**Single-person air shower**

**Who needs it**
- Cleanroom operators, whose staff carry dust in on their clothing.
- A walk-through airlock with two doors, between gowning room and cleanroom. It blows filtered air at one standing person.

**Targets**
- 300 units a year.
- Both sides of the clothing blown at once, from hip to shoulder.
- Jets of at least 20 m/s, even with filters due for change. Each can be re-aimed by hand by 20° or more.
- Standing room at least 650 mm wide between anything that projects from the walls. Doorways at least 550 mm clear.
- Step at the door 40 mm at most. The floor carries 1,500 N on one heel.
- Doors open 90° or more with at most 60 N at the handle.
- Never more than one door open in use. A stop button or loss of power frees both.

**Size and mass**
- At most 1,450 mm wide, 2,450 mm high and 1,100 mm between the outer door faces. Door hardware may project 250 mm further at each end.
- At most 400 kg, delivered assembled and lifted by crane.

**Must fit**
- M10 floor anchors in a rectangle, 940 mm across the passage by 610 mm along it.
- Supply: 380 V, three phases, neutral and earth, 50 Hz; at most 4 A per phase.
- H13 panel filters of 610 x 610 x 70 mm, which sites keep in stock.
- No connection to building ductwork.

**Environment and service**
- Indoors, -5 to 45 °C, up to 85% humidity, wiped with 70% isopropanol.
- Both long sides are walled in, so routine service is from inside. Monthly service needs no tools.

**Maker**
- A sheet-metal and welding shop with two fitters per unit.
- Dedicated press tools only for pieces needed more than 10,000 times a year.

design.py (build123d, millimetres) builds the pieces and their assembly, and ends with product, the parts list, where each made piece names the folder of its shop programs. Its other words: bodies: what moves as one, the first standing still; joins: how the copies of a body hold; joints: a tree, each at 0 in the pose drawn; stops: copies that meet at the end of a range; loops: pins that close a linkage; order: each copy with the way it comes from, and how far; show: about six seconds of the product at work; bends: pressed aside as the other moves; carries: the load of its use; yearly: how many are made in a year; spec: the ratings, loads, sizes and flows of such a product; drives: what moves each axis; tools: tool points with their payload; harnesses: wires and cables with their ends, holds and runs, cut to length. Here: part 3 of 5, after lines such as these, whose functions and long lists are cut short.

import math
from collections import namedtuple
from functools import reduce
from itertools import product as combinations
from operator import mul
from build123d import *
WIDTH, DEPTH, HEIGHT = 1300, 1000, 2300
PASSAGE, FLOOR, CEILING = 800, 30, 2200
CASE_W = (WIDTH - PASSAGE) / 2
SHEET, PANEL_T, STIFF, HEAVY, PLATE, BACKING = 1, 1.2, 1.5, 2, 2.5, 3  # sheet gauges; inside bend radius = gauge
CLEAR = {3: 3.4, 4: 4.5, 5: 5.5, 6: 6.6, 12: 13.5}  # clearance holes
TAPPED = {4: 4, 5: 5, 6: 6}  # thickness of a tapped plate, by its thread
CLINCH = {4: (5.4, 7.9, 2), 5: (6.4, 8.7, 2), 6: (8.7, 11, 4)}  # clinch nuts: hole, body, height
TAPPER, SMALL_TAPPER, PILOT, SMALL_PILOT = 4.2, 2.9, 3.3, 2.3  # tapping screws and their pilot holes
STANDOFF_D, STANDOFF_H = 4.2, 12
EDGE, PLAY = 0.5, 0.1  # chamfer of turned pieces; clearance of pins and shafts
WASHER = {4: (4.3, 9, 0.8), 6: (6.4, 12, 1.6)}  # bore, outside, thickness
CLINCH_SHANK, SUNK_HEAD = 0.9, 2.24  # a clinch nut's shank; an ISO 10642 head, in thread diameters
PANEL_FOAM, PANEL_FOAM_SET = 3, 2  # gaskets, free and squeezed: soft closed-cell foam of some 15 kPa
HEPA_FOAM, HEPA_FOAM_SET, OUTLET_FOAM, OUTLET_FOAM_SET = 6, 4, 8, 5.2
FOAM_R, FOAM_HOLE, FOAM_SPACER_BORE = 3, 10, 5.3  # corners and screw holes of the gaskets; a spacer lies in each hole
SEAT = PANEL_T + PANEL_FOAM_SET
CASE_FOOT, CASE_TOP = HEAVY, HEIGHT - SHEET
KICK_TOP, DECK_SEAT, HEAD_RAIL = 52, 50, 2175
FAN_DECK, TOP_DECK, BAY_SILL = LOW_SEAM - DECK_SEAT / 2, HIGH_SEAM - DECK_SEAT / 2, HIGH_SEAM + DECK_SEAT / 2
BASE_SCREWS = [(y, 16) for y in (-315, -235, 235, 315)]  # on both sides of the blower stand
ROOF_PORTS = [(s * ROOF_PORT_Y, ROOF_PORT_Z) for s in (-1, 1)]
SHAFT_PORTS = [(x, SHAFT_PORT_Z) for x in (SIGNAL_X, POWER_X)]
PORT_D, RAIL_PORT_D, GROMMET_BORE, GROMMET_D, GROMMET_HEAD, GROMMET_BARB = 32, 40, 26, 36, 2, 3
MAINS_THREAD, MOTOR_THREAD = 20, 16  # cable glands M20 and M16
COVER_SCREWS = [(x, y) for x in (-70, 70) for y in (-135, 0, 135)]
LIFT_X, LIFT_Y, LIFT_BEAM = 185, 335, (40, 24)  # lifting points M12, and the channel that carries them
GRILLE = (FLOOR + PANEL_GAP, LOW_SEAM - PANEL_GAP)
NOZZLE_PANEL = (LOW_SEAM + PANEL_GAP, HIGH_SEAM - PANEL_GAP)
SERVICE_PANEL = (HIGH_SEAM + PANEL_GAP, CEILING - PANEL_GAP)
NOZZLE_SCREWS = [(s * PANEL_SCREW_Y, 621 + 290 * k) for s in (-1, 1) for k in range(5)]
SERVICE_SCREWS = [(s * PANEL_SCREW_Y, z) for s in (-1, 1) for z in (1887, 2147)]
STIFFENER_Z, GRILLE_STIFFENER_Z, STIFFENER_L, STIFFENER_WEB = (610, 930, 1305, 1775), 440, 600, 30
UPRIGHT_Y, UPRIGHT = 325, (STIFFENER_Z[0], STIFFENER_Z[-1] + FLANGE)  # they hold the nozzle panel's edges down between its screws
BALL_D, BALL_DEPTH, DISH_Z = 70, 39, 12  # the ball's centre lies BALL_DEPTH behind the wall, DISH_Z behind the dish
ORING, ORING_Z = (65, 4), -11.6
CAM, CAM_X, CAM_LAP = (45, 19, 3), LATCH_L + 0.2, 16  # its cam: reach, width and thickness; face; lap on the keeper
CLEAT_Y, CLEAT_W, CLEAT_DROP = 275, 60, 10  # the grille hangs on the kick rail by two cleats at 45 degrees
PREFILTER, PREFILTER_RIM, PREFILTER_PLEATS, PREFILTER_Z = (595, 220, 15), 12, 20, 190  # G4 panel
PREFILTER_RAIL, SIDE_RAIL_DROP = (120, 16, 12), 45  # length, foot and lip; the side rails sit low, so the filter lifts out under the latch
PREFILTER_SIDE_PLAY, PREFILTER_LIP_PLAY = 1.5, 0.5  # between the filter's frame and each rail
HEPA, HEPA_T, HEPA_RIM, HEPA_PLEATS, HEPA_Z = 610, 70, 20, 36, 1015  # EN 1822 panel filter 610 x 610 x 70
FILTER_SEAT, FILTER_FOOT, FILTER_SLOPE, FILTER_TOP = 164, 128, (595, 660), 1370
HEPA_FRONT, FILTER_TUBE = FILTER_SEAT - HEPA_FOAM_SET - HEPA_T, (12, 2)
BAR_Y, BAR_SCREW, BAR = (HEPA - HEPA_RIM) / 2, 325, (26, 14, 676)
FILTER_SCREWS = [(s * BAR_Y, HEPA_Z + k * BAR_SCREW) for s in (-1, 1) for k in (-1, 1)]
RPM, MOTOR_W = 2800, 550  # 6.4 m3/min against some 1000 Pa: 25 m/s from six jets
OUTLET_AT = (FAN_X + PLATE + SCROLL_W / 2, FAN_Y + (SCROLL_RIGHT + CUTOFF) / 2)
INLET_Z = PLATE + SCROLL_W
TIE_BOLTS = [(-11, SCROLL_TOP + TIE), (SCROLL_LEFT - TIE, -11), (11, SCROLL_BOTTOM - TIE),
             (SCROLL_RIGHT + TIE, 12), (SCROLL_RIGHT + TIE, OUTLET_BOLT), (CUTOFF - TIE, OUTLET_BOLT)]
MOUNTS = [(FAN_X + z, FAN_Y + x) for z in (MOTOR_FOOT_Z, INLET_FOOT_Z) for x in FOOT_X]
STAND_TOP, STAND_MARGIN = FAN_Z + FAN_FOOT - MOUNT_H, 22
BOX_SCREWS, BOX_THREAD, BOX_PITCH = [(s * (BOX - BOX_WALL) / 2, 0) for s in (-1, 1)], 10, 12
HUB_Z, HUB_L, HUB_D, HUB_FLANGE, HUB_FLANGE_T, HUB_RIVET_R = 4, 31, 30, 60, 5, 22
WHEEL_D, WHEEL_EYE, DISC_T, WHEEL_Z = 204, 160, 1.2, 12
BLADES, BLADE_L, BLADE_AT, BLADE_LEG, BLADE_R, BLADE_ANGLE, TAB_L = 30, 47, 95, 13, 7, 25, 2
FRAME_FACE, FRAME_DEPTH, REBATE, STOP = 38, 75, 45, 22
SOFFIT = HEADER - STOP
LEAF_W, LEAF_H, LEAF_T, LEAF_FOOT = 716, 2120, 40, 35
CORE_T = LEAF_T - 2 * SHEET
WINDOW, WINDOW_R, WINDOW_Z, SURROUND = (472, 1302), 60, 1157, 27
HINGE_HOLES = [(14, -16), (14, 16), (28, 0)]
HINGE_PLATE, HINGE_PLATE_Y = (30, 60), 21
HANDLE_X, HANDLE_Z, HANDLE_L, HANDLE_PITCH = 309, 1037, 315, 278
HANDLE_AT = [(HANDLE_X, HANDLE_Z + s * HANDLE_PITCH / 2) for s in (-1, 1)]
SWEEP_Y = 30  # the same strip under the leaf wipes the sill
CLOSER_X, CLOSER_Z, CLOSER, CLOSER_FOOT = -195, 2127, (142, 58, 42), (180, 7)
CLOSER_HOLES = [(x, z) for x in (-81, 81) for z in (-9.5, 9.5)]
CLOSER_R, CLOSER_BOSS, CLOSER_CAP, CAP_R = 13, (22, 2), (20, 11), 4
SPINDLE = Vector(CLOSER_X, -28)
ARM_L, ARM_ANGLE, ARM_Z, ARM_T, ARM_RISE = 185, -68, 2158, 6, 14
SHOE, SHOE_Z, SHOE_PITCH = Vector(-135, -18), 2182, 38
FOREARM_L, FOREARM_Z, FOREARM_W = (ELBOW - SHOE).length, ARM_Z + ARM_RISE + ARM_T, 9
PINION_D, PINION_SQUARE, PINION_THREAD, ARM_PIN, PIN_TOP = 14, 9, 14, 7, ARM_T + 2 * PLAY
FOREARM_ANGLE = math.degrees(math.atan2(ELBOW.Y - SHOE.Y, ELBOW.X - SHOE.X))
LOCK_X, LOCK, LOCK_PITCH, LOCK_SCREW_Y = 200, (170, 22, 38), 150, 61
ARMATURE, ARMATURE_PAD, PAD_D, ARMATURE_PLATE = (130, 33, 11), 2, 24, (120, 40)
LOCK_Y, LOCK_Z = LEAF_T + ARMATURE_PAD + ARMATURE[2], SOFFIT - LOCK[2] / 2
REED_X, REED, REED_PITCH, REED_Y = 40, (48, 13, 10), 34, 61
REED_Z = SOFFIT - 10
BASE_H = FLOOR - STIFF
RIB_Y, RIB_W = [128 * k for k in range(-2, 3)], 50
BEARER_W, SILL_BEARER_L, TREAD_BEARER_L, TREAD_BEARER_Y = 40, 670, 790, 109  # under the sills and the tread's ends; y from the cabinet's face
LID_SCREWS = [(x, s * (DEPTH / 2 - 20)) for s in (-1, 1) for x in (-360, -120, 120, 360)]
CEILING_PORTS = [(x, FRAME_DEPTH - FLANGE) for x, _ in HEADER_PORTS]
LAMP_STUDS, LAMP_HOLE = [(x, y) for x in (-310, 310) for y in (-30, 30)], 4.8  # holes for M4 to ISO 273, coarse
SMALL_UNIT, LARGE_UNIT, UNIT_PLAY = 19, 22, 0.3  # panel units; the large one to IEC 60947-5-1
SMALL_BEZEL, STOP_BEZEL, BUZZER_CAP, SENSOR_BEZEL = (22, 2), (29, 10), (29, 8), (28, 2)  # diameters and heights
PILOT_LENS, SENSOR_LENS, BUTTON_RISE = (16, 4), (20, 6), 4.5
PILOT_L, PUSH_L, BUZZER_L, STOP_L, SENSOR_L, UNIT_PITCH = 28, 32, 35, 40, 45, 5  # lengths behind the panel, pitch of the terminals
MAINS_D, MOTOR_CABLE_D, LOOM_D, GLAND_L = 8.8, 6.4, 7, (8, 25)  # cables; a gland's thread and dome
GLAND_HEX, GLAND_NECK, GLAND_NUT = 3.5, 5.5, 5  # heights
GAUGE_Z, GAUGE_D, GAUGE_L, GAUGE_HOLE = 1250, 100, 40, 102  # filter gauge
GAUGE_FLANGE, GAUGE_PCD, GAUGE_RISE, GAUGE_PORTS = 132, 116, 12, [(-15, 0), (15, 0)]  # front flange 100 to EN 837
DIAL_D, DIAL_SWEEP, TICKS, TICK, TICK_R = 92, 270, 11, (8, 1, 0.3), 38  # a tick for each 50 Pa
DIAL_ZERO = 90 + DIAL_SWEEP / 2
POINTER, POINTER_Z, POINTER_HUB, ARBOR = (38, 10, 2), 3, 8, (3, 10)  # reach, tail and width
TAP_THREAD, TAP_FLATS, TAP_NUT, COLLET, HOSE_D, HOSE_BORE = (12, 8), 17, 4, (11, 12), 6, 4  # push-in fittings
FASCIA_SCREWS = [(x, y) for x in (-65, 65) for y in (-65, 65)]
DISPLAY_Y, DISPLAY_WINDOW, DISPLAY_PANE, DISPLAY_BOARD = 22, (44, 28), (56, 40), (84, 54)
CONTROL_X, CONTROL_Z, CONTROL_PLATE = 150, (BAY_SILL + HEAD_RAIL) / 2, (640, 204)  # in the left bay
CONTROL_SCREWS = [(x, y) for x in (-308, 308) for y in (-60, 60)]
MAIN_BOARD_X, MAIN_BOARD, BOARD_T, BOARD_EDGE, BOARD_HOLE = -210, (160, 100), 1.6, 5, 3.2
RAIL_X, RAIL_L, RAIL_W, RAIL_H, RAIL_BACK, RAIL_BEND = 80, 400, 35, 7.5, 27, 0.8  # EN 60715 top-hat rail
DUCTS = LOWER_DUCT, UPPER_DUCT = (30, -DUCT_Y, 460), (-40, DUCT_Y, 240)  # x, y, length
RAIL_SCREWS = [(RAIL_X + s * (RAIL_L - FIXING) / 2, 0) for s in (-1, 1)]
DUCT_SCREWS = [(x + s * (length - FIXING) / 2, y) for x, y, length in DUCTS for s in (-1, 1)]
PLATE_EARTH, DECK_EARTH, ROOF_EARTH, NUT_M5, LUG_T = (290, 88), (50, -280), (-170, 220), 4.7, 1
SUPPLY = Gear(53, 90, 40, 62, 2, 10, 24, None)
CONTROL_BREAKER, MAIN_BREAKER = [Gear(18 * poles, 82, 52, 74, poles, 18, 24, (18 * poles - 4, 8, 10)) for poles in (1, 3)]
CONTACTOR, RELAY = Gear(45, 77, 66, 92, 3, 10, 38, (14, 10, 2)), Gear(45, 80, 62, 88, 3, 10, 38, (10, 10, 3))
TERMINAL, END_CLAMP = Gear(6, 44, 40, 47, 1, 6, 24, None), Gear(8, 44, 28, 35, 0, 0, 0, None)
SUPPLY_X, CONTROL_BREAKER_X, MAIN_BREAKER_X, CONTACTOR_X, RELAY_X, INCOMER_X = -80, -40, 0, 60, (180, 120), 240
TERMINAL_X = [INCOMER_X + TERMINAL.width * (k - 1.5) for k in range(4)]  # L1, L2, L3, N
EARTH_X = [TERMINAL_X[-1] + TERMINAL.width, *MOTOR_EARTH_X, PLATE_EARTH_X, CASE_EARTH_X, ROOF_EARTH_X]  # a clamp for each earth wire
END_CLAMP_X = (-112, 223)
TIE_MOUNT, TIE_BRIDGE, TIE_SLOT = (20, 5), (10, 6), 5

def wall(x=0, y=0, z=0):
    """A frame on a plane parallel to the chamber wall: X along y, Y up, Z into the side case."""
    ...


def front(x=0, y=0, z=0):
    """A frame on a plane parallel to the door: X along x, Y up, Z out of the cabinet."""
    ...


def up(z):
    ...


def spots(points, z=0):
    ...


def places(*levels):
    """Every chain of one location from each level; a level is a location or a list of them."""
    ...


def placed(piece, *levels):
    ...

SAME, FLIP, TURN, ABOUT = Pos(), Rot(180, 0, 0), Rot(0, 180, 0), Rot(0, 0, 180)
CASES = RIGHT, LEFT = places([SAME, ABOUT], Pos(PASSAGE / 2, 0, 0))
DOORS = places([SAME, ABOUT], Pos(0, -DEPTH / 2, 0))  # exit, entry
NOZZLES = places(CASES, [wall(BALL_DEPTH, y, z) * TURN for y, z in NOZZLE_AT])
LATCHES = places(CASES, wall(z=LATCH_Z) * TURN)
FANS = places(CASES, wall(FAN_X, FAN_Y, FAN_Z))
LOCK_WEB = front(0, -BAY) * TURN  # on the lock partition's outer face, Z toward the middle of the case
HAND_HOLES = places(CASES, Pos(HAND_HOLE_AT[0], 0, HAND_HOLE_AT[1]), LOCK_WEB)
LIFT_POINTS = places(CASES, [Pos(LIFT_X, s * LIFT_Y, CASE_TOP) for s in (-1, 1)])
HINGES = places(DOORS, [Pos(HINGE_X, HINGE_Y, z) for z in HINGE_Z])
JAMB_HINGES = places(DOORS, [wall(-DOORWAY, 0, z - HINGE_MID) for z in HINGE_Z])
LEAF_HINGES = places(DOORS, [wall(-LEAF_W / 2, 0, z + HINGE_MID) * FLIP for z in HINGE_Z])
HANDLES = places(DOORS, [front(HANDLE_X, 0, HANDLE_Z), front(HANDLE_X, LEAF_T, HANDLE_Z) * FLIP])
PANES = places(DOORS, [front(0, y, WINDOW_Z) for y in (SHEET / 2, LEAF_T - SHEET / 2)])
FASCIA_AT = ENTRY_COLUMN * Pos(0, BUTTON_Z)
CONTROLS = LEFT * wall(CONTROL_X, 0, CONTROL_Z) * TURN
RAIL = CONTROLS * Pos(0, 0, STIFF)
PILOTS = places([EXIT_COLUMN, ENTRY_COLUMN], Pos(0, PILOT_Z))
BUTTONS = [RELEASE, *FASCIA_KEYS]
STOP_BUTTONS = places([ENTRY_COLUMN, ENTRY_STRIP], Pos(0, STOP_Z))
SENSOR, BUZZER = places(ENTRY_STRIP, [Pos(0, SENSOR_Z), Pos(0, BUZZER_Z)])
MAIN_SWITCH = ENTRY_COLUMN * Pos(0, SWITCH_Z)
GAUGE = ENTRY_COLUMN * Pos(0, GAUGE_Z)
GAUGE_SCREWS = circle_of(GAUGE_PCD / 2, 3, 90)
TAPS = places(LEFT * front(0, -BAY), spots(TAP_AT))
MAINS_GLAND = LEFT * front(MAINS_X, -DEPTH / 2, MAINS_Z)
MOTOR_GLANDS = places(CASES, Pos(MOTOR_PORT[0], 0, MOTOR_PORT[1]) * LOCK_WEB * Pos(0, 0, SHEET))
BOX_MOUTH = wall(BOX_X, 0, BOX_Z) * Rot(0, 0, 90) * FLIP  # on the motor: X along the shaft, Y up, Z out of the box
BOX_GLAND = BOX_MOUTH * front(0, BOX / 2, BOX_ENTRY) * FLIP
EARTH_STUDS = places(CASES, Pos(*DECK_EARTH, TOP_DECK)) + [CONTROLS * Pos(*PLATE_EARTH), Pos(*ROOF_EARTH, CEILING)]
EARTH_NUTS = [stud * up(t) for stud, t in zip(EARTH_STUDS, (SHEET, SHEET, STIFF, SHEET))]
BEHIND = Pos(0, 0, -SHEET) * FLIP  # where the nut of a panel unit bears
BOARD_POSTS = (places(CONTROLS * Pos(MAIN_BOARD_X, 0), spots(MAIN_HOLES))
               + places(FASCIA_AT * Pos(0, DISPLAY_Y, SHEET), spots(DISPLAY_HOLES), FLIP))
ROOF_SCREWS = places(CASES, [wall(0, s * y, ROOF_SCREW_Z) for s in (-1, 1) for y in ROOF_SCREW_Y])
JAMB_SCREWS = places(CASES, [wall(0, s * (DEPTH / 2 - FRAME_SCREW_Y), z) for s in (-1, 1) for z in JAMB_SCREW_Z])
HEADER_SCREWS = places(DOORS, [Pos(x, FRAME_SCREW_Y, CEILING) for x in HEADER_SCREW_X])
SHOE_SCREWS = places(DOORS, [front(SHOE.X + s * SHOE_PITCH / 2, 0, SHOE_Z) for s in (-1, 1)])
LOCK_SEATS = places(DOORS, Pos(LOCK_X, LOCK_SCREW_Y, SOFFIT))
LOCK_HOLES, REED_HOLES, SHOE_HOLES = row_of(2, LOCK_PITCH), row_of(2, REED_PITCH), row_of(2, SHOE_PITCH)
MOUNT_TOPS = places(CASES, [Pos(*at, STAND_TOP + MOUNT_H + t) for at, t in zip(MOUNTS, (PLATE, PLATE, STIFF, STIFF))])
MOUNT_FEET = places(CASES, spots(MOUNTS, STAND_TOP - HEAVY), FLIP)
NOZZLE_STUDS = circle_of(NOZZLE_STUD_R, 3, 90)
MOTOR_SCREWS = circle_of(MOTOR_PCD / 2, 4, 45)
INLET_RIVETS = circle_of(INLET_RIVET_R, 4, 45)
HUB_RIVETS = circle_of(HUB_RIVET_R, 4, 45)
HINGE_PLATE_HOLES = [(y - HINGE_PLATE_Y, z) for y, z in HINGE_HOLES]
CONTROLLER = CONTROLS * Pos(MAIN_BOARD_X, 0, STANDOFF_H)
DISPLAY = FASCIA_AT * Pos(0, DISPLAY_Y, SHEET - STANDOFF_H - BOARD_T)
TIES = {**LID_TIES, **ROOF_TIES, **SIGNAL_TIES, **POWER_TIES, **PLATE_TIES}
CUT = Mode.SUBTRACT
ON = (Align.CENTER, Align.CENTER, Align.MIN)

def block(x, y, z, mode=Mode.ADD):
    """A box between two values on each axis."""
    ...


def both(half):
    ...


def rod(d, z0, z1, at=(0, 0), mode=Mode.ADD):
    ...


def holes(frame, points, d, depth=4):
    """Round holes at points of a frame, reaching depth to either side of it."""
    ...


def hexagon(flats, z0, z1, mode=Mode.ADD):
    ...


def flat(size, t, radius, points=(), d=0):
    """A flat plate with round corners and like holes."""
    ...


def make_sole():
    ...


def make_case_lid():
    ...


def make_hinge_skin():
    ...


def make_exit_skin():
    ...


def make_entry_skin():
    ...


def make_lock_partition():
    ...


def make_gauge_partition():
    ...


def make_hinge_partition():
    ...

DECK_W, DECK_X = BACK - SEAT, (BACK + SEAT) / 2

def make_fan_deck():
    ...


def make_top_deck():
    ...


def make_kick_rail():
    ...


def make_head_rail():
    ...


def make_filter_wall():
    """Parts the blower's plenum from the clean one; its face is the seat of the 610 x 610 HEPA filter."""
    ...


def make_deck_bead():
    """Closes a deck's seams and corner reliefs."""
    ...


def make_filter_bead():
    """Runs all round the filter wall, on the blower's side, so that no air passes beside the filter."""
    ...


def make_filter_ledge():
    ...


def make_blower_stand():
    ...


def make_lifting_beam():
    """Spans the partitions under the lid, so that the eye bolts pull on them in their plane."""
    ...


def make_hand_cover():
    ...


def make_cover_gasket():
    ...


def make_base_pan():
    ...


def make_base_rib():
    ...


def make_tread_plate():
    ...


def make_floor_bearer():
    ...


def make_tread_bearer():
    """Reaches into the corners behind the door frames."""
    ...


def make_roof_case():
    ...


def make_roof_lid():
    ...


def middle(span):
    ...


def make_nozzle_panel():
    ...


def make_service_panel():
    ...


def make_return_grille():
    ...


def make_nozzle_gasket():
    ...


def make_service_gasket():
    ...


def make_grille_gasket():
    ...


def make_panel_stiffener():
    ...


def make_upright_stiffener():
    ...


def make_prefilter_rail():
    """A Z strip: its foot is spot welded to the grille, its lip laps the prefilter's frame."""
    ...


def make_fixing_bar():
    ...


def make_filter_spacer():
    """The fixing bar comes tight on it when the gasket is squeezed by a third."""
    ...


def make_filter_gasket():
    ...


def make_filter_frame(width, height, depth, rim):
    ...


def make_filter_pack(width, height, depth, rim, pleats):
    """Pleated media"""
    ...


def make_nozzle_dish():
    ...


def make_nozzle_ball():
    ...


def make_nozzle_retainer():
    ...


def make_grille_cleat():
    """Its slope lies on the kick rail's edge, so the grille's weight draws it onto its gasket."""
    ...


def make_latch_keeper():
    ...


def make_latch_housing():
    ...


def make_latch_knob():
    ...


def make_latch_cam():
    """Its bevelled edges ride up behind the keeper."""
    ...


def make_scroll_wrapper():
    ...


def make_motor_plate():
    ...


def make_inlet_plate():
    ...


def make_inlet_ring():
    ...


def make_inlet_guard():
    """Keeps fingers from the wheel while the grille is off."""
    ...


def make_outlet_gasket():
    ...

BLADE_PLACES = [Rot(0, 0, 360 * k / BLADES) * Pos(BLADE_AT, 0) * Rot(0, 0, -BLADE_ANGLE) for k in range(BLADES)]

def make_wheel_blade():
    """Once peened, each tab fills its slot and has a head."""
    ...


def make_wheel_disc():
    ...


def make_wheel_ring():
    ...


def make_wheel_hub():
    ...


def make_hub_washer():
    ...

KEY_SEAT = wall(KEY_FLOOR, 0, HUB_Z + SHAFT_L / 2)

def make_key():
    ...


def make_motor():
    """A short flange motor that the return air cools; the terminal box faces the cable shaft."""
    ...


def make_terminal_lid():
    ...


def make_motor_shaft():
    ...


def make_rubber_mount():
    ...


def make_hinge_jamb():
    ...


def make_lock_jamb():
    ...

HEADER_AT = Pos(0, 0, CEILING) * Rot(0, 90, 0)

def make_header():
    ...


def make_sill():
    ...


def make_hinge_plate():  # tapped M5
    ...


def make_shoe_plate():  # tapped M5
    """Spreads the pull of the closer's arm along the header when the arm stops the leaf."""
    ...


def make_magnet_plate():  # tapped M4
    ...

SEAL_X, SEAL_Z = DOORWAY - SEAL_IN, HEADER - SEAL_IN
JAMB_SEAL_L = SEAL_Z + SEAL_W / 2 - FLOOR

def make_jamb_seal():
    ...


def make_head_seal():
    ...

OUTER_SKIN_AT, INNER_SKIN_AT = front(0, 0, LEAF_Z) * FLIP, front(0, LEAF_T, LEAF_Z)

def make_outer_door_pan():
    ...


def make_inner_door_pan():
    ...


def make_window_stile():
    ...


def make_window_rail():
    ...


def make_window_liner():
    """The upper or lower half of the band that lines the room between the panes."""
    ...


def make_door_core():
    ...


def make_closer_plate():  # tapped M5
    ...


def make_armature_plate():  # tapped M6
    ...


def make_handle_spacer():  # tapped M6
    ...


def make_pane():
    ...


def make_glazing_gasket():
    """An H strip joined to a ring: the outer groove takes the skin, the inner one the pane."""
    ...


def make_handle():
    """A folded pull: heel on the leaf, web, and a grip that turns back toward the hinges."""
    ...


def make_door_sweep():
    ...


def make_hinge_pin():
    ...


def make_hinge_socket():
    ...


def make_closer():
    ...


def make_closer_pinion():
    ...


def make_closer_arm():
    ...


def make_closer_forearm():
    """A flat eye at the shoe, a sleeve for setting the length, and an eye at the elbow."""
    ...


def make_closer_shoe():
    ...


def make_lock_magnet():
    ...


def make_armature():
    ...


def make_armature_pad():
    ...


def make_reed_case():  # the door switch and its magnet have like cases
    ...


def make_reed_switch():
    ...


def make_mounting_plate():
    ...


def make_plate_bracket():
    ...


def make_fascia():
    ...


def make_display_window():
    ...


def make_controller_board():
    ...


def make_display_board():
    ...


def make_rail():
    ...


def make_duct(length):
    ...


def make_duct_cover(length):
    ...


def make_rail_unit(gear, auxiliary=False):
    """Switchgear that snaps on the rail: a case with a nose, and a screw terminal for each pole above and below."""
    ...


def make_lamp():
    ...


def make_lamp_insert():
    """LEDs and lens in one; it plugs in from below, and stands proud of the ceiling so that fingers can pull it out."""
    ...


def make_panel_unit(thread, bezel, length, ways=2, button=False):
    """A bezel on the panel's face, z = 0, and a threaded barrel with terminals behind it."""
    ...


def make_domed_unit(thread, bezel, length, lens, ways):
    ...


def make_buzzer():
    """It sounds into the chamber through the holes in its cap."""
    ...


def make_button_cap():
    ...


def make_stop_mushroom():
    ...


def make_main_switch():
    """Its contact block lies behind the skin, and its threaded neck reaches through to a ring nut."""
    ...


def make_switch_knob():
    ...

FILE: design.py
def make_filter_gauge():
    """Shows the drop across the left HEPA filter; both filters are changed at 250 Pa, when the pointer stands upright."""
    with BuildPart() as case:
        rod(GAUGE_D, -GAUGE_L, GAUGE_RISE)
        chamfer(case.edges().filter_by(GeomType.CIRCLE), 3 * EDGE)
        rod(GAUGE_FLANGE, 0, HEAVY)
        rod(DIAL_D, 0, GAUGE_RISE, mode=CUT)
        with PolarLocations(TICK_R, TICKS, DIAL_ZERO, -DIAL_SWEEP, endpoint=True):
            Box(*TICK, align=(Align.CENTER, Align.CENTER, Align.MAX), mode=CUT)
        rod(ARBOR[0] + PLAY, -ARBOR[1], 0, mode=CUT)
        holes(SAME, GAUGE_SCREWS, CLEAR[4])
        for port in GAUGE_PORTS:
            rod(COLLET[0], -GAUGE_L - COLLET[1], -GAUGE_L, port)
        holes(up(-GAUGE_L), GAUGE_PORTS, HOSE_D, COLLET[1])
    return case.part


def make_gauge_pointer():
    reach, tail, width = POINTER
    with BuildPart() as pointer:
        with BuildSketch(Plane.XY.offset(POINTER_Z)):
            Polygon((-tail, -width), (reach, -width / 4), (reach, width / 4), (-tail, width), align=None)
            Circle(POINTER_HUB / 2)
        extrude(amount=SHEET)
        rod(ARBOR[0], -ARBOR[1], POINTER_Z)
    return pointer.part


def make_gauge_glass():
    with BuildPart() as glass:
        rod(DIAL_D, GAUGE_RISE - BACKING, GAUGE_RISE)
    return glass.part


def make_pressure_tap():
    thread, length = TAP_THREAD
    with BuildPart() as tap:
        hexagon(TAP_FLATS, 0, TAP_NUT)
        rod(COLLET[0], 0, COLLET[1])
        rod(thread, -length, 0)
        rod(HOSE_D, 0, COLLET[1], mode=CUT)
        rod(HOSE_BORE, -length, 0, mode=CUT)
    return tap.part


def make_gland(thread, flats, bore):
    with BuildPart() as gland:
        rod(1.1 * flats, GLAND_NECK, GLAND_L[1])
        fillet(gland.edges().sort_by(Axis.Z)[-1], CAP_R)
        hexagon(flats, 0, GLAND_HEX)
        rod(thread - 2 * EDGE, GLAND_HEX, GLAND_NECK)
        rod(thread, -GLAND_L[0], 0)
        rod(bore, -GLAND_L[0], GLAND_L[1], mode=CUT)
    return gland.part


def make_grommet():
    """A snap bushing: its head lies on the sheet, its barb catches under it."""
    with BuildPart() as grommet:
        rod(PORT_D + 1, -GROMMET_BARB, 0)
        chamfer(grommet.edges().sort_by(Axis.Z)[0], 1)
        rod(PORT_D, 0, SHEET)
        rod(GROMMET_D, SHEET, SHEET + GROMMET_HEAD)
        rod(GROMMET_BORE, -GROMMET_BARB, SHEET + GROMMET_HEAD, mode=CUT)
    return grommet.part


def make_tie_mount():
    """A self-adhesive base with a bridge; the tie passes under it, across the cable."""
    side, height = TIE_MOUNT
    with BuildPart() as mount:
        add(flat((side, side), STIFF, 2))
        Box(*TIE_BRIDGE, height, align=ON)
        block(both(TIE_SLOT / 2), both(side), (STIFF, height - STIFF), CUT)
    return mount.part


# ================================================================ standard parts
def make_ring(bore, outside, height):
    with BuildPart() as ring:
        rod(outside, 0, height)
        rod(bore, 0, height, mode=CUT)
    return ring.part


def make_nut(d, flats, height):
    with BuildPart() as nut:
        hexagon(flats, 0, height)
        rod(d, 0, height, mode=CUT)
    return nut.part


def make_lock_nut(d, flats, height, overall):
    with BuildPart() as nut:
        add(make_nut(d, flats, height))
        add(make_ring(d, flats - 2 * EDGE, overall))
    return nut.part


def make_clinch_nut(d):
    shank, body, height = CLINCH[d]
    with BuildPart() as nut:
        rod(body, 0, height)
        rod(shank, -CLINCH_SHANK, 0)
        rod(d, -CLINCH_SHANK, height, mode=CUT)
    return nut.part


def make_stud(d, length):
    with BuildPart() as stud:
        rod(d, 0, length)
        chamfer(stud.edges().sort_by(Axis.Z)[-1], 0.12 * d)
    return stud.part


def make_cap_screw(d, length):
    head, key = {4: (7, 3), 5: (8.5, 4), 6: (10, 5)}[d]
    with BuildPart() as screw:
        rod(head, 0, d)
        chamfer(screw.edges().sort_by(Axis.Z)[-1], d / 10)
        rod(d, -length, 0)
        hexagon(key, 0.45 * d, d, CUT)
    return screw.part


def make_hex_screw(d, length, flats, height):
    with BuildPart() as screw:
        hexagon(flats, 0, height)
        rod(d, -length, 0)
    return screw.part


def make_button_screw(d, length):
    head, key = {4: (7.6, 2.5), 5: (9.5, 3), 6: (10.5, 4), 12: (21, 8)}[d]
    height, crown = 0.55 * d, 0.42 * d
    with BuildPart() as screw:
        with BuildSketch(Plane.XZ):
            with BuildLine():
                Polyline((crown, height), (0, height), (0, -length), (d / 2, -length), (d / 2, 0), (head / 2, 0), (head / 2, 0.15 * height))
                RadiusArc((crown, height), (head / 2, 0.15 * height), 0.6 * head)
            make_face()
        revolve(axis=Axis.Z)
        hexagon(key, 0.4 * height, height, CUT)
    return screw.part


def make_sunk_screw(d, length):
    with BuildPart() as screw:
        Cone(d / 2, SUNK_HEAD * d / 2, (SUNK_HEAD - 1) * d / 2, align=(Align.CENTER, Align.CENTER, Align.MAX))
        rod(d, -length, 0)
        hexagon(d - 2, -0.44 * d, 0, CUT)
    return screw.part


def make_pan_screw(d, length, pointed=False):
    height = 0.8 * d
    with BuildPart() as screw:
        rod(1.9 * d, 0, height)
        fillet(screw.edges().sort_by(Axis.Z)[-1], 0.4 * d)
        rod(d, -length, 0)
        if pointed:
            chamfer(screw.edges().sort_by(Axis.Z)[0], 0.4 * d)
        block(both(d / 2), both(d / 9), (height / 2, height), CUT)
        block(both(d / 9), both(d / 2), (height / 2, height), CUT)
    return screw.part


def make_rivet(d, grip):
    with BuildPart() as rivet:
        rod(1.75 * d, -grip - 0.6 * d, 0.6 * d)
        fillet(rivet.edges().filter_by(GeomType.CIRCLE), 0.58 * d)
        rod(2 * d, -grip, 0, mode=CUT)
        rod(d, -grip, 0)
    return rivet.part


def make_o_ring(bore, cord):
    with BuildPart() as ring:
        Torus((bore + cord) / 2, cord / 2)
    return ring.part


if __name__ == "__main__":
    clinch = {d: make_clinch_nut(d) for d in CLINCH}
    tapper, frame_screw, hinge_screw = make_pan_screw(TAPPER, 13, True), make_button_screw(5, 8), make_sunk_screw(5, 12)
    small_nut, large_nut, nut_m5 = make_nut(SMALL_UNIT, 22, 3), make_nut(LARGE_UNIT, 26, 4), make_nut(5, 8, NUT_M5)
    hinge_plate, grommet, terminal = make_hinge_plate(), make_grommet(), make_rail_unit(TERMINAL)
    washer_m6, hex_screw = make_ring(*WASHER[6]), make_hex_screw(6, 10, flats=10, height=4)
    gland, cover_screw = make_gland(MOTOR_THREAD, 19, MOTOR_CABLE_D), make_button_screw(4, 8)
    lock_nut, foam_spacer = make_lock_nut(5, 8, NUT_M5, 6.2), make_ring(FOAM_SPACER_BORE, FOAM_HOLE, PANEL_FOAM_SET)

    assembly = Compound(children=[
        *placed(make_sole(), CASES, Pos(CASE_W / 2, 0)),  # Sole
        *placed(make_case_lid(), CASES, Pos(CASE_W / 2, 0, CASE_TOP)),  # Case lid
        *placed(make_hinge_skin(), CASES),  # Hinge skin
        RIGHT * make_exit_skin(),  # Exit skin-1
        LEFT * make_entry_skin(),  # Entry skin-1
        RIGHT * make_lock_partition(),  # Lock partition-1
        LEFT * make_gauge_partition(),  # Gauge partition-1
        *placed(make_hinge_partition(), CASES),  # Hinge partition
        *placed(make_fan_deck(), CASES, Pos(DECK_X, 0, FAN_DECK)),  # Fan deck
        *placed(make_top_deck(), CASES, Pos(DECK_X, 0, TOP_DECK)),  # Top deck
        *placed(make_kick_rail(), CASES, Pos(SEAT, 0, CASE_FOOT)),  # Kick rail
        *placed(make_head_rail(), CASES, Pos(SEAT, 0, CASE_TOP)),  # Head rail
        *placed(make_filter_wall(), CASES),  # Filter wall
        *placed(make_deck_bead(), CASES, [up(FAN_DECK), up(TOP_DECK)]),  # Deck bead
        *placed(make_filter_bead(), CASES),  # Filter bead
        *placed(make_filter_ledge(), CASES, Pos(FILTER_SEAT, 0, HEPA_Z - HEPA / 2)),  # Filter ledge
        *placed(make_blower_stand(), CASES),  # Blower stand
        *placed(make_lifting_beam(), CASES, Pos(LIFT_X, 0, CASE_TOP)),  # Lifting beam
        *placed(make_nut(12, 19, 10), LIFT_POINTS, up(-BACKING) * FLIP),  # Lifting nut
        *placed(make_button_screw(12, 20), LIFT_POINTS, up(SHEET)),  # Blanking screw
        *placed(clinch[5], CASES, wall(SEAT + SHEET), spots(sorted(NOZZLE_SCREWS + SERVICE_SCREWS))),  # Panel nut
        *placed(clinch[5], JAMB_SCREWS, up(SHEET)),  # Jamb nut
        *placed(clinch[5], ROOF_SCREWS, up(SHEET)),  # Roof nut
        *placed(clinch[6], CASES, wall(FILTER_SEAT + STIFF), spots(FILTER_SCREWS)),  # Filter nut
        *placed(clinch[4], HAND_HOLES, spots(COVER_SCREWS), FLIP),  # Cover nut
        *placed(make_cover_gasket(), HAND_HOLES, up(SHEET)),  # Cover gasket
        *placed(foam_spacer, HAND_HOLES, spots(COVER_SCREWS, SHEET)),  # Cover spacer
        *placed(make_hand_cover(), HAND_HOLES, up(SHEET + PANEL_FOAM_SET)),  # Hand cover
        *placed(cover_screw, HAND_HOLES, spots(COVER_SCREWS, 2 * SHEET + PANEL_FOAM_SET)),  # Cover screw
        *placed(grommet, CASES, [Pos(x, 0, z) for x, z in SHAFT_PORTS], LOCK_WEB),  # Shaft grommet

        up(BASE_H) * FLIP * make_base_pan(),  # Base pan-1
        *placed(make_base_rib(), [Pos(0, y) for y in RIB_Y]),  # Base rib
        *placed(tapper, CASES, wall(SEAT + SHEET), spots(BASE_SCREWS)),  # Base screw
        SAME * make_tread_plate(),  # Tread plate-1
        *placed(make_floor_bearer(), DOORS, Pos(0, FRAME_DEPTH / 2)),  # Floor bearer
        *placed(make_tread_bearer(), DOORS, Pos(0, TREAD_BEARER_Y)),  # Tread bearer
        up(CEILING) * make_roof_case(),  # Roof case-1
        up(CASE_TOP) * make_roof_lid(),  # Roof lid-1
        *placed(clinch[4], spots(LID_SCREWS, CASE_TOP), BEHIND),  # Lid nut
        *placed(cover_screw, spots(LID_SCREWS, HEIGHT)),  # Lid screw
        *placed(frame_screw, ROOF_SCREWS, BEHIND),  # Roof screw
        *placed(clinch[5], HEADER_SCREWS, up(SHEET)),  # Header nut
        *placed(grommet, CASES, wall(), spots(ROOF_PORTS), FLIP),  # Roof grommet
        *placed(grommet, DOORS, spots(CEILING_PORTS, CEILING)),  # Header grommet
        up(CEILING + SHEET) * make_lamp(),  # Ceiling lamp-1
        up(CEILING + SHEET) * make_lamp_insert(),  # Lamp insert-1
        *placed(make_stud(4, 10), spots(LAMP_STUDS, CEILING)),  # Ceiling stud
        *placed(make_nut(4, 7, 3.2), spots(LAMP_STUDS, CEILING + SHEET + HEAVY)),  # Ceiling nut

        *placed(make_nozzle_panel(), CASES, wall(z=middle(NOZZLE_PANEL))),  # Nozzle panel
        *placed(make_nozzle_gasket(), CASES, wall(PANEL_T, 0, middle(NOZZLE_PANEL))),  # Nozzle gasket
        *placed(make_panel_stiffener(), CASES, [Pos(PANEL_T, 0, z) for z in (*STIFFENER_Z, GRILLE_STIFFENER_Z)]),  # Panel stiffener
        *placed(make_upright_stiffener(), CASES, Pos(PANEL_T, 0, middle(UPRIGHT)), [Rot(a, 0, 0) for a in both(90)], up(-UPRIGHT_Y)),  # Upright stiffener
        *placed(foam_spacer, CASES, wall(PANEL_T), spots(NOZZLE_SCREWS)),  # Panel spacer
        *placed(frame_screw, CASES, wall(), spots(NOZZLE_SCREWS), FLIP),  # Panel screw
        *placed(make_nozzle_dish(), NOZZLES),  # Nozzle dish
        *placed(make_nozzle_ball(), NOZZLES),  # Nozzle ball
        *placed(make_o_ring(*ORING), NOZZLES, up(ORING_Z)),  # Nozzle seal
        *placed(make_nozzle_retainer(), NOZZLES),  # Nozzle retainer
        *placed(make_stud(3, 8), NOZZLES, spots(NOZZLE_STUDS, DISH_Z + SHEET), FLIP),  # Nozzle stud
        *placed(make_lock_nut(3, 5.5, 2.4, 4), NOZZLES, spots(NOZZLE_STUDS, DISH_Z - SHEET), FLIP),  # Nozzle nut
        *placed(make_service_panel(), CASES, wall(z=middle(SERVICE_PANEL))),  # Service panel
        *placed(make_service_gasket(), CASES, wall(PANEL_T, 0, middle(SERVICE_PANEL))),  # Service gasket
        *placed(foam_spacer, CASES, wall(PANEL_T), spots(SERVICE_SCREWS)),  # Service spacer
        *placed(frame_screw, CASES, wall(), spots(SERVICE_SCREWS), FLIP),  # Service screw
        *placed(make_return_grille(), CASES, wall(z=middle(GRILLE))),  # Return grille
        *placed(make_grille_gasket(), CASES, wall(PANEL_T, 0, middle(GRILLE))),  # Grille gasket
        *placed(make_prefilter_rail(), CASES, wall(PANEL_T, 0, PREFILTER_Z),
                [*places(Pos(0, -SIDE_RAIL_DROP), [SAME, ABOUT], Pos(PREFILTER[0] / 2 + PREFILTER_SIDE_PLAY, 0)),
                 Rot(0, 0, -90) * Pos(PREFILTER[1] / 2, 0)]),  # Prefilter rail
        *placed(make_filter_frame(*PREFILTER, PREFILTER_RIM), CASES, wall(PANEL_T, 0, PREFILTER_Z)),  # Prefilter frame
        *placed(make_filter_pack(*PREFILTER, PREFILTER_RIM, PREFILTER_PLEATS), CASES, wall(PANEL_T, 0, PREFILTER_Z)),  # Prefilter media
        *placed(make_grille_cleat(), CASES, [Pos(PANEL_T, y, KICK_TOP + PANEL_FOAM_SET + SHEET) for y in both(CLEAT_Y)]),  # Grille cleat
        *placed(make_latch_keeper(), CASES, Pos(CAM_X - HEAVY, 0, FAN_DECK)),  # Latch keeper
        *placed(make_latch_housing(), LATCHES),  # Latch housing
        *placed(large_nut, LATCHES, up(-PANEL_T) * FLIP),  # Latch nut
        *placed(make_latch_knob(), LATCHES),  # Latch knob
        *placed(make_latch_cam(), LATCHES, up(-CAM_X - CAM[2])),  # Latch cam
        *placed(washer_m6, LATCHES, up(-CAM_X - CAM[2]) * FLIP),  # Cam washer
        *placed(hex_screw, LATCHES, up(-CAM_X - CAM[2] - WASHER[6][2]) * FLIP),  # Cam screw
        *placed(make_filter_frame(HEPA, HEPA, HEPA_T, HEPA_RIM), CASES, wall(HEPA_FRONT, 0, HEPA_Z)),  # HEPA frame
        *placed(make_filter_pack(HEPA, HEPA, HEPA_T, HEPA_RIM, HEPA_PLEATS), CASES, wall(HEPA_FRONT, 0, HEPA_Z)),  # HEPA filter media
        *placed(make_filter_gasket(), CASES, wall(FILTER_SEAT - HEPA_FOAM, 0, HEPA_Z)),  # Filter gasket
        *placed(make_filter_spacer(), CASES, wall(HEPA_FRONT), spots(FILTER_SCREWS)),  # Filter spacer
        *placed(make_fixing_bar(), CASES, [wall(HEPA_FRONT, y, HEPA_Z) * TURN for y in both(BAR_Y)]),  # Fixing bar
        *placed(make_cap_screw(6, 90), CASES, wall(HEPA_FRONT - HEAVY), spots(FILTER_SCREWS), FLIP),  # Filter screw

        *placed(make_motor_plate(), FANS),  # Motor plate
        *placed(make_scroll_wrapper(), FANS, up(PLATE)),  # Scroll wrapper
        *placed(make_inlet_plate(), FANS, up(INLET_Z)),  # Inlet plate
        *placed(make_inlet_ring(), FANS, up(INLET_Z + STIFF)),  # Inlet ring
        *placed(make_inlet_guard(), FANS, up(INLET_Z + STIFF + SHEET)),  # Inlet guard
        *placed(make_rivet(3, STIFF + 2 * SHEET), FANS, spots(INLET_RIVETS, INLET_Z + STIFF + 2 * SHEET)),  # Inlet rivet
        *placed(make_cap_screw(5, 75), FANS, spots(TIE_BOLTS), FLIP),  # Tie bolt
        *placed(lock_nut, FANS, spots(TIE_BOLTS, INLET_Z + STIFF)),  # Tie nut
        *placed(make_motor(), FANS),  # Motor
        *placed(make_motor_shaft(), FANS),  # Motor shaft
        *placed(make_button_screw(6, 12), FANS, spots(MOTOR_SCREWS, PLATE)),  # Motor screw
        *placed(gland, FANS, BOX_GLAND),  # Motor gland
        *placed(make_terminal_lid(), FANS, BOX_MOUTH),  # Terminal lid
        *placed(make_cap_screw(4, 10), FANS, BOX_MOUTH, spots(BOX_SCREWS, BACKING)),  # Terminal lid screw
        *placed(make_key(), FANS, KEY_SEAT),  # Shaft key
        *placed(make_wheel_hub(), FANS, up(HUB_Z)),  # Wheel hub
        *placed(make_wheel_disc(), FANS, up(WHEEL_Z)),  # Wheel disc
        *placed(make_wheel_blade(), FANS, up(WHEEL_Z + DISC_T), BLADE_PLACES),  # Wheel blade
        *placed(make_wheel_ring(), FANS, up(WHEEL_Z + DISC_T + BLADE_L)),  # Wheel ring
        *placed(make_rivet(4, HUB_FLANGE_T + DISC_T), FANS, spots(HUB_RIVETS, WHEEL_Z + DISC_T)),  # Hub rivet
        *placed(make_hub_washer(), FANS, up(HUB_Z + HUB_L)),  # Hub washer
        *placed(make_cap_screw(5, 12), FANS, up(HUB_Z + HUB_L + PLATE)),  # Hub screw
        *placed(make_rubber_mount(), CASES, spots(MOUNTS, STAND_TOP)),  # Rubber mount
        *placed(washer_m6, MOUNT_TOPS),  # Mount washer
        *placed(hex_screw, MOUNT_TOPS, up(WASHER[6][2])),  # Mount screw
        *placed(washer_m6, MOUNT_FEET),  # Stand washer
        *placed(hex_screw, MOUNT_FEET, up(WASHER[6][2])),  # Stand screw
        *placed(make_outlet_gasket(), CASES, Pos(*OUTLET_AT, FAN_DECK) * FLIP),  # Outlet gasket

        *placed(make_hinge_jamb(), DOORS, Pos(-PASSAGE / 2, 0)),  # Hinge jamb
        *placed(make_lock_jamb(), DOORS, Pos(PASSAGE / 2, 0)),  # Lock jamb
        *placed(make_header(), DOORS, HEADER_AT),  # Header
        *placed(make_sill(), DOORS),  # Sill
        *placed(hinge_plate, JAMB_HINGES, Pos(HINGE_PLATE_Y, 0, -STIFF - TAPPED[5])),  # Jamb plate
        *placed(frame_screw, JAMB_SCREWS, up(-STIFF) * FLIP),  # Jamb screw
        *placed(frame_screw, HEADER_SCREWS, up(-STIFF) * FLIP),  # Header screw
        *placed(make_jamb_seal(), DOORS, Pos(0, REBATE, FLOOR + JAMB_SEAL_L / 2), [FLIP, ABOUT], Pos(-SEAL_X, 0)),  # Jamb seal
        *placed(make_head_seal(), DOORS, Pos(0, REBATE, SEAL_Z) * Rot(0, 90, 0) * FLIP),  # Head seal
        *placed(make_hinge_pin(), HINGES),  # Hinge pin
        *placed(hinge_screw, JAMB_HINGES, spots(HINGE_HOLES, BACKING)),  # Jamb hinge screw
        *placed(make_lock_magnet(), DOORS, Pos(LOCK_X, LOCK_Y, SOFFIT)),  # Lock magnet
        *placed(make_magnet_plate(), LOCK_SEATS, up(STIFF)),  # Magnet plate
        *placed(make_cap_screw(4, 45), LOCK_SEATS, spots(LOCK_HOLES, -LOCK[2]), FLIP),  # Magnet screw
        *placed(make_reed_switch(), DOORS, Pos(REED_X, REED_Y, SOFFIT) * FLIP),  # Reed switch
        *placed(make_pan_screw(SMALL_TAPPER, 16, True), DOORS, Pos(REED_X, REED_Y, SOFFIT) * FLIP, spots(REED_HOLES, REED[2])),  # Reed screw

        *placed(make_outer_door_pan(), DOORS, OUTER_SKIN_AT),  # Outer door pan
        *placed(make_inner_door_pan(), DOORS, INNER_SKIN_AT),  # Inner door pan
        *placed(make_door_core(), DOORS, front(0, LEAF_T - SHEET)),  # Door core
        *placed(make_window_stile(), DOORS, front(0, LEAF_T - SHEET, WINDOW_Z), [SAME, ABOUT], Pos(WINDOW[0] / 2, 0)),  # Window stile
        *placed(make_window_rail(), DOORS, front(0, LEAF_T - SHEET, WINDOW_Z) * Rot(0, 0, 90), [SAME, ABOUT], Pos(WINDOW[1] / 2, 0)),  # Window rail
        *placed(hinge_plate, LEAF_HINGES, Pos(HINGE_PLATE_Y, 0, -2 * SHEET - TAPPED[5])),  # Hinge plate
        *placed(make_closer_plate(), DOORS, front(CLOSER_X, SHEET + TAPPED[5], CLOSER_Z)),  # Closer plate
        *placed(make_armature_plate(), DOORS, front(LOCK_X, LEAF_T - SHEET, LOCK_Z)),  # Armature plate
        *placed(make_handle_spacer(), DOORS, front(0, LEAF_T - SHEET), spots(HANDLE_AT)),  # Handle spacer
        *placed(make_glazing_gasket(), PANES),  # Glazing gasket
        *placed(make_pane(), PANES),  # Pane
        *placed(make_window_liner(), DOORS, front(0, LEAF_T / 2, WINDOW_Z), [SAME, ABOUT]),  # Window liner
        *placed(make_handle(), HANDLES),  # Handle
        *placed(make_button_screw(6, 16), HANDLES, [Pos(0, y, PLATE) for y in both(HANDLE_PITCH / 2)]),  # Handle screw
        *placed(make_door_sweep(), DOORS, wall(0, SWEEP_Y, LEAF_FOOT) * ABOUT),  # Door sweep
        *placed(make_hinge_socket(), HINGES),  # Hinge socket
        *placed(hinge_screw, LEAF_HINGES, spots(HINGE_HOLES, BACKING)),  # Door hinge screw
        *placed(make_armature_pad(), DOORS, front(LOCK_X, LEAF_T, LOCK_Z) * FLIP),  # Armature pad
        *placed(make_armature(), DOORS, front(LOCK_X, LEAF_T + ARMATURE_PAD, LOCK_Z) * FLIP),  # Armature
        *placed(make_sunk_screw(6, 25), DOORS, front(LOCK_X, LOCK_Y, LOCK_Z) * FLIP),  # Armature screw
        *placed(make_reed_case(), DOORS, front(REED_X, LEAF_T, REED_Z) * FLIP),  # Door magnet
        *placed(make_pan_screw(SMALL_TAPPER, 16, True), DOORS, front(REED_X, LEAF_T, REED_Z) * FLIP, spots(REED_HOLES, REED[2])),  # Door magnet screw
        *placed(make_closer(), DOORS, Pos(CLOSER_X, 0, CLOSER_Z)),  # Closer
        *placed(make_button_screw(5, 16), DOORS, front(CLOSER_X, 0, CLOSER_Z), spots(CLOSER_HOLES, CLOSER_FOOT[1])),  # Closer screw
        *placed(make_closer_pinion(), DOORS, Pos(SPINDLE) * up(CLOSER_Z) * Rot(0, 0, ARM_ANGLE)),  # Closer pinion
        *placed(make_closer_arm(), DOORS, Pos(SPINDLE) * up(ARM_Z) * Rot(0, 0, ARM_ANGLE)),  # Closer arm
        *placed(washer_m6, DOORS, Pos(SPINDLE) * up(ARM_Z + ARM_T)),  # Arm washer
        *placed(make_button_screw(6, 12), DOORS, Pos(SPINDLE) * up(ARM_Z + ARM_T + WASHER[6][2])),  # Arm screw
        *placed(make_closer_forearm(), DOORS, Pos(SHOE) * up(FOREARM_Z) * Rot(0, 0, FOREARM_ANGLE)),  # Closer forearm
        *placed(make_closer_shoe(), DOORS, Pos(SHOE) * up(FOREARM_Z)),  # Closer shoe
        *placed(make_ring(*WASHER[4]), DOORS, Pos(SHOE) * up(FOREARM_Z + PIN_TOP)),  # Forearm washer
        *placed(cover_screw, DOORS, Pos(SHOE) * up(FOREARM_Z + PIN_TOP + WASHER[4][2])),  # Forearm screw
        *placed(make_shoe_plate(), DOORS, front(SHOE.X, STIFF + TAPPED[5], SHOE_Z)),  # Shoe plate
        *placed(make_button_screw(5, 16), SHOE_SCREWS, up(BACKING)),  # Shoe screw

        *placed(make_plate_bracket(), LEFT * Pos(CONTROL_X, 0, CONTROL_Z), [SAME, FLIP]),  # Plate bracket
        *placed(clinch[5], CONTROLS, spots(CONTROL_SCREWS[::-1], -STIFF), FLIP),  # Plate nut
        CONTROLS * make_mounting_plate(),  # Mounting plate-1
        *placed(frame_screw, RAIL, spots(CONTROL_SCREWS)),  # Plate screw
        RAIL * Pos(RAIL_X, 0) * make_rail(),  # DIN rail-1
        *placed(tapper, RAIL, spots(RAIL_SCREWS, SHEET)),  # Rail screw
        RAIL * Pos(*LOWER_DUCT[:2]) * make_duct(LOWER_DUCT[2]),  # Wire duct-1
        RAIL * Pos(*UPPER_DUCT[:2]) * make_duct(UPPER_DUCT[2]),  # Upper duct-1
        RAIL * Pos(*LOWER_DUCT[:2]) * make_duct_cover(LOWER_DUCT[2]),  # Duct cover-1
        RAIL * Pos(*UPPER_DUCT[:2]) * make_duct_cover(UPPER_DUCT[2]),  # Upper duct cover-1
        *placed(tapper, RAIL, spots(DUCT_SCREWS, STIFF)),  # Duct screw
        RAIL * Pos(MAIN_BREAKER_X, 0) * make_rail_unit(MAIN_BREAKER),  # Main breaker-1
        RAIL * Pos(CONTROL_BREAKER_X, 0) * make_rail_unit(CONTROL_BREAKER),  # Control breaker-1
        RAIL * Pos(CONTACTOR_X, 0) * make_rail_unit(CONTACTOR, auxiliary=True),  # Contactor-1
        *placed(make_rail_unit(RELAY, auxiliary=True), RAIL, [Pos(x, 0) for x in RELAY_X]),  # Overload relay
        RAIL * Pos(SUPPLY_X, 0) * make_rail_unit(SUPPLY),  # Power supply-1
        *placed(terminal, RAIL, [Pos(x, 0) for x in TERMINAL_X]),  # Terminal
        *placed(terminal, RAIL, [Pos(x, 0) for x in EARTH_X]),  # Earth terminal
        *placed(make_rail_unit(END_CLAMP), RAIL, [Pos(x, 0) for x in END_CLAMP_X]),  # End clamp
        *placed(make_stud(5, 16), EARTH_STUDS),  # Earth stud
        *placed(nut_m5, EARTH_NUTS),  # Earth nut
        *placed(lock_nut, EARTH_NUTS, up(NUT_M5 + LUG_T)),  # Lug nut
        CONTROLLER * make_controller_board(),  # Controller board-1
        *placed(make_ring(3, STANDOFF_D, STANDOFF_H), BOARD_POSTS),  # Standoff
        *placed(make_pan_screw(3, 6), BOARD_POSTS, up(STANDOFF_H + BOARD_T)),  # Board screw
        FASCIA_AT * make_fascia(),  # Fascia-1
        FASCIA_AT * Pos(0, DISPLAY_Y, -HEAVY) * make_display_window(),  # Display window-1
        DISPLAY * make_display_board(),  # Display board-1
        *placed(clinch[4], FASCIA_AT, spots(FASCIA_SCREWS), BEHIND),  # Fascia nut
        *placed(cover_screw, FASCIA_AT, spots(FASCIA_SCREWS, SHEET)),  # Fascia screw
        *placed(make_domed_unit(SMALL_UNIT, SMALL_BEZEL, PILOT_L, PILOT_LENS, ways=3), PILOTS),  # Pilot lamp
        *placed(small_nut, PILOTS, BEHIND),  # Pilot nut
        *placed(make_panel_unit(SMALL_UNIT, SMALL_BEZEL, PUSH_L, button=True), BUTTONS),  # Push switch
        *placed(make_button_cap(), BUTTONS),  # Push button
        *placed(small_nut, BUTTONS, BEHIND),  # Button nut
        *placed(make_panel_unit(LARGE_UNIT, STOP_BEZEL, STOP_L, button=True), STOP_BUTTONS),  # Stop switch
        *placed(make_stop_mushroom(), STOP_BUTTONS),  # Stop button
        *placed(large_nut, STOP_BUTTONS, BEHIND),  # Stop nut
        SENSOR * make_domed_unit(LARGE_UNIT, SENSOR_BEZEL, SENSOR_L, SENSOR_LENS, ways=0),  # Presence sensor-1
        SENSOR * BEHIND * large_nut,  # Sensor nut-1
        BUZZER * make_buzzer(),  # Buzzer-1
        BUZZER * BEHIND * large_nut,  # Buzzer nut-1
        MAIN_SWITCH * make_main_switch(),  # Main switch-1
        MAIN_SWITCH * make_switch_knob(),  # Switch knob-1
        MAIN_SWITCH * large_nut,  # Switch nut-1
        GAUGE * make_filter_gauge(),  # Filter gauge-1
        GAUGE * Rot(0, 0, DIAL_ZERO) * make_gauge_pointer(),  # Gauge pointer-1
        GAUGE * make_gauge_glass(),  # Gauge glass-1
        *placed(clinch[4], GAUGE, spots(GAUGE_SCREWS), BEHIND),  # Gauge nut
        *placed(cover_screw, GAUGE, spots(GAUGE_SCREWS, HEAVY)),  # Gauge screw
        *placed(make_pressure_tap(), TAPS),  # Pressure tap
        *placed(make_nut(TAP_THREAD[0], TAP_FLATS, TAP_NUT), TAPS, BEHIND),  # Tap nut
        MAINS_GLAND * make_gland(MAINS_THREAD, 24, MAINS_D),  # Mains gland-1
        MAINS_GLAND * BEHIND * make_nut(MAINS_THREAD, 26, GLAND_NUT),  # Mains gland nut-1
        *placed(gland, MOTOR_GLANDS),  # Cable gland
        *placed(make_nut(MOTOR_THREAD, 22, GLAND_NUT), MOTOR_GLANDS, BEHIND),  # Cable gland nut
        *placed(make_tie_mount(), list(TIES.values())),  # Tie mount
    ])


# ================================================================ the product
STAINLESS, GALVANISED = "stainless steel 304", "galvanised steel DX51D"
BRUSHED, ZINC = "stainless steel", "zinc steel"


def made(material, finish, *names, **more):
    return {name: {"folder": name.lower().replace(" ", "_"), "material": material, "finish": finish, **more} for name in names}


def bought(kind, finish, *names, **more):
    return {name: {"bought": kind, "finish": finish, **more} for name in names}


def point(frame, x=0, y=0, z=0):
    return [round(v, 3) for v in (frame * Pos(x, y, z)).position]


def threads(d, pitch, z0, z1, points=((0, 0),), male=False, frame=SAME):
    return [{"male": male, "d": d, "pitch": pitch, "from": point(frame, x, y, z0), "to": point(frame, x, y, z1)} for x, y in points]


MOTOR = f"three-phase fan motor 380 V {MOTOR_W} W {RPM} rpm IP55, short frame, IEC 71 B14 face"
HEPA_FILTER, G4_FILTER = "HEPA filter H13 610 x 610 x 70", "panel filter G4 595 x 220 x 15"
CLOSER_UNIT, CLOSER_ARMS = "hydraulic door closer, EN 1154 size 2", "door closer folding arm"
MAGLOCK, REED_SET = "electromagnetic lock 24 V 6 W 1800 N", "magnetic door contact 24 V 0.1 A"
PUSH_UNIT, STOP_UNIT = "stainless push button 19 mm 24 V 2 A, spring return", "emergency stop button 22 mm 24 V 3 A, latching"
LATCH_UNIT = "quarter-turn latch M22 with wing knob, O-ring and 90 degree stop"
GAUGE_UNIT = "differential pressure gauge 100 mm, 0 to 500 Pa, front flange, glass window"
LAMP_UNIT = "recessed LED lamp 24 V 12 W, with plug-in insert changed from below"
ISOLATOR = "rotary isolator 4-pole 400 V 16 A with detent and earth terminal"

pieces = {
    **made(STAINLESS, BRUSHED, "Sole", "Case lid", "Hinge skin", "Exit skin", "Entry skin", "Lock partition", "Gauge partition",
           "Hinge partition", "Fan deck", "Top deck", "Kick rail", "Head rail", "Filter wall", "Filter ledge", "Blower stand", "Lifting beam",
           "Hand cover", "Tread plate", "Roof case", "Roof lid", "Nozzle panel", "Panel stiffener", "Nozzle retainer",
           "Service panel", "Return grille", "Prefilter rail", "Grille cleat", "Latch keeper", "Fixing bar", "Filter spacer",
           "Hub washer", "Hinge jamb", "Lock jamb", "Header", "Sill", "Outer door pan", "Inner door pan", "Window stile",
           "Window rail", "Window liner", "Handle", "Plate bracket", "Fascia", "Upright stiffener", "Floor bearer",
           "Tread bearer"),
    **made(STAINLESS, "polished stainless steel", "Nozzle dish", "Nozzle ball"),
    **made(STAINLESS, BRUSHED, "Hinge plate", "Jamb plate", folder="hinge_plate",
           threads=threads(5, 0.8, 0, TAPPED[5], HINGE_PLATE_HOLES)),
    **made(STAINLESS, BRUSHED, "Closer plate", threads=threads(5, 0.8, 0, TAPPED[5], CLOSER_HOLES)),
    **made(STAINLESS, BRUSHED, "Shoe plate", threads=threads(5, 0.8, 0, TAPPED[5], SHOE_HOLES)),
    **made(STAINLESS, BRUSHED, "Armature plate", threads=threads(6, 1, 0, TAPPED[6])),
    **made(STAINLESS, BRUSHED, "Magnet plate", threads=threads(4, 0.7, 0, TAPPED[4], LOCK_HOLES)),
    **made("aluminium 6061-T6", "aluminium", "Handle spacer", threads=threads(6, 1, 0, CORE_T)),
    **made("aluminium 6061-T6", "aluminium", "Wheel hub"),
    **made("mild steel S235", "grey paint", "Base pan", "Base rib"),
    **made(GALVANISED, ZINC, "Motor plate", "Scroll wrapper", "Inlet plate", "Inlet ring", "Inlet guard", "Wheel disc",
           "Wheel ring", "Mounting plate"),
    **made(GALVANISED, ZINC, "Wheel blade", set=True),
    **made("foam", "black foam", "Cover gasket", "Nozzle gasket", "Service gasket", "Grille gasket", "Filter gasket", "Outlet gasket"),
    **made("rubber EPDM", "black rubber", "Jamb seal", "Head seal", "Door sweep", "Armature pad"),
    **made("FR4", "green plastic", "Controller board", "Display board"),
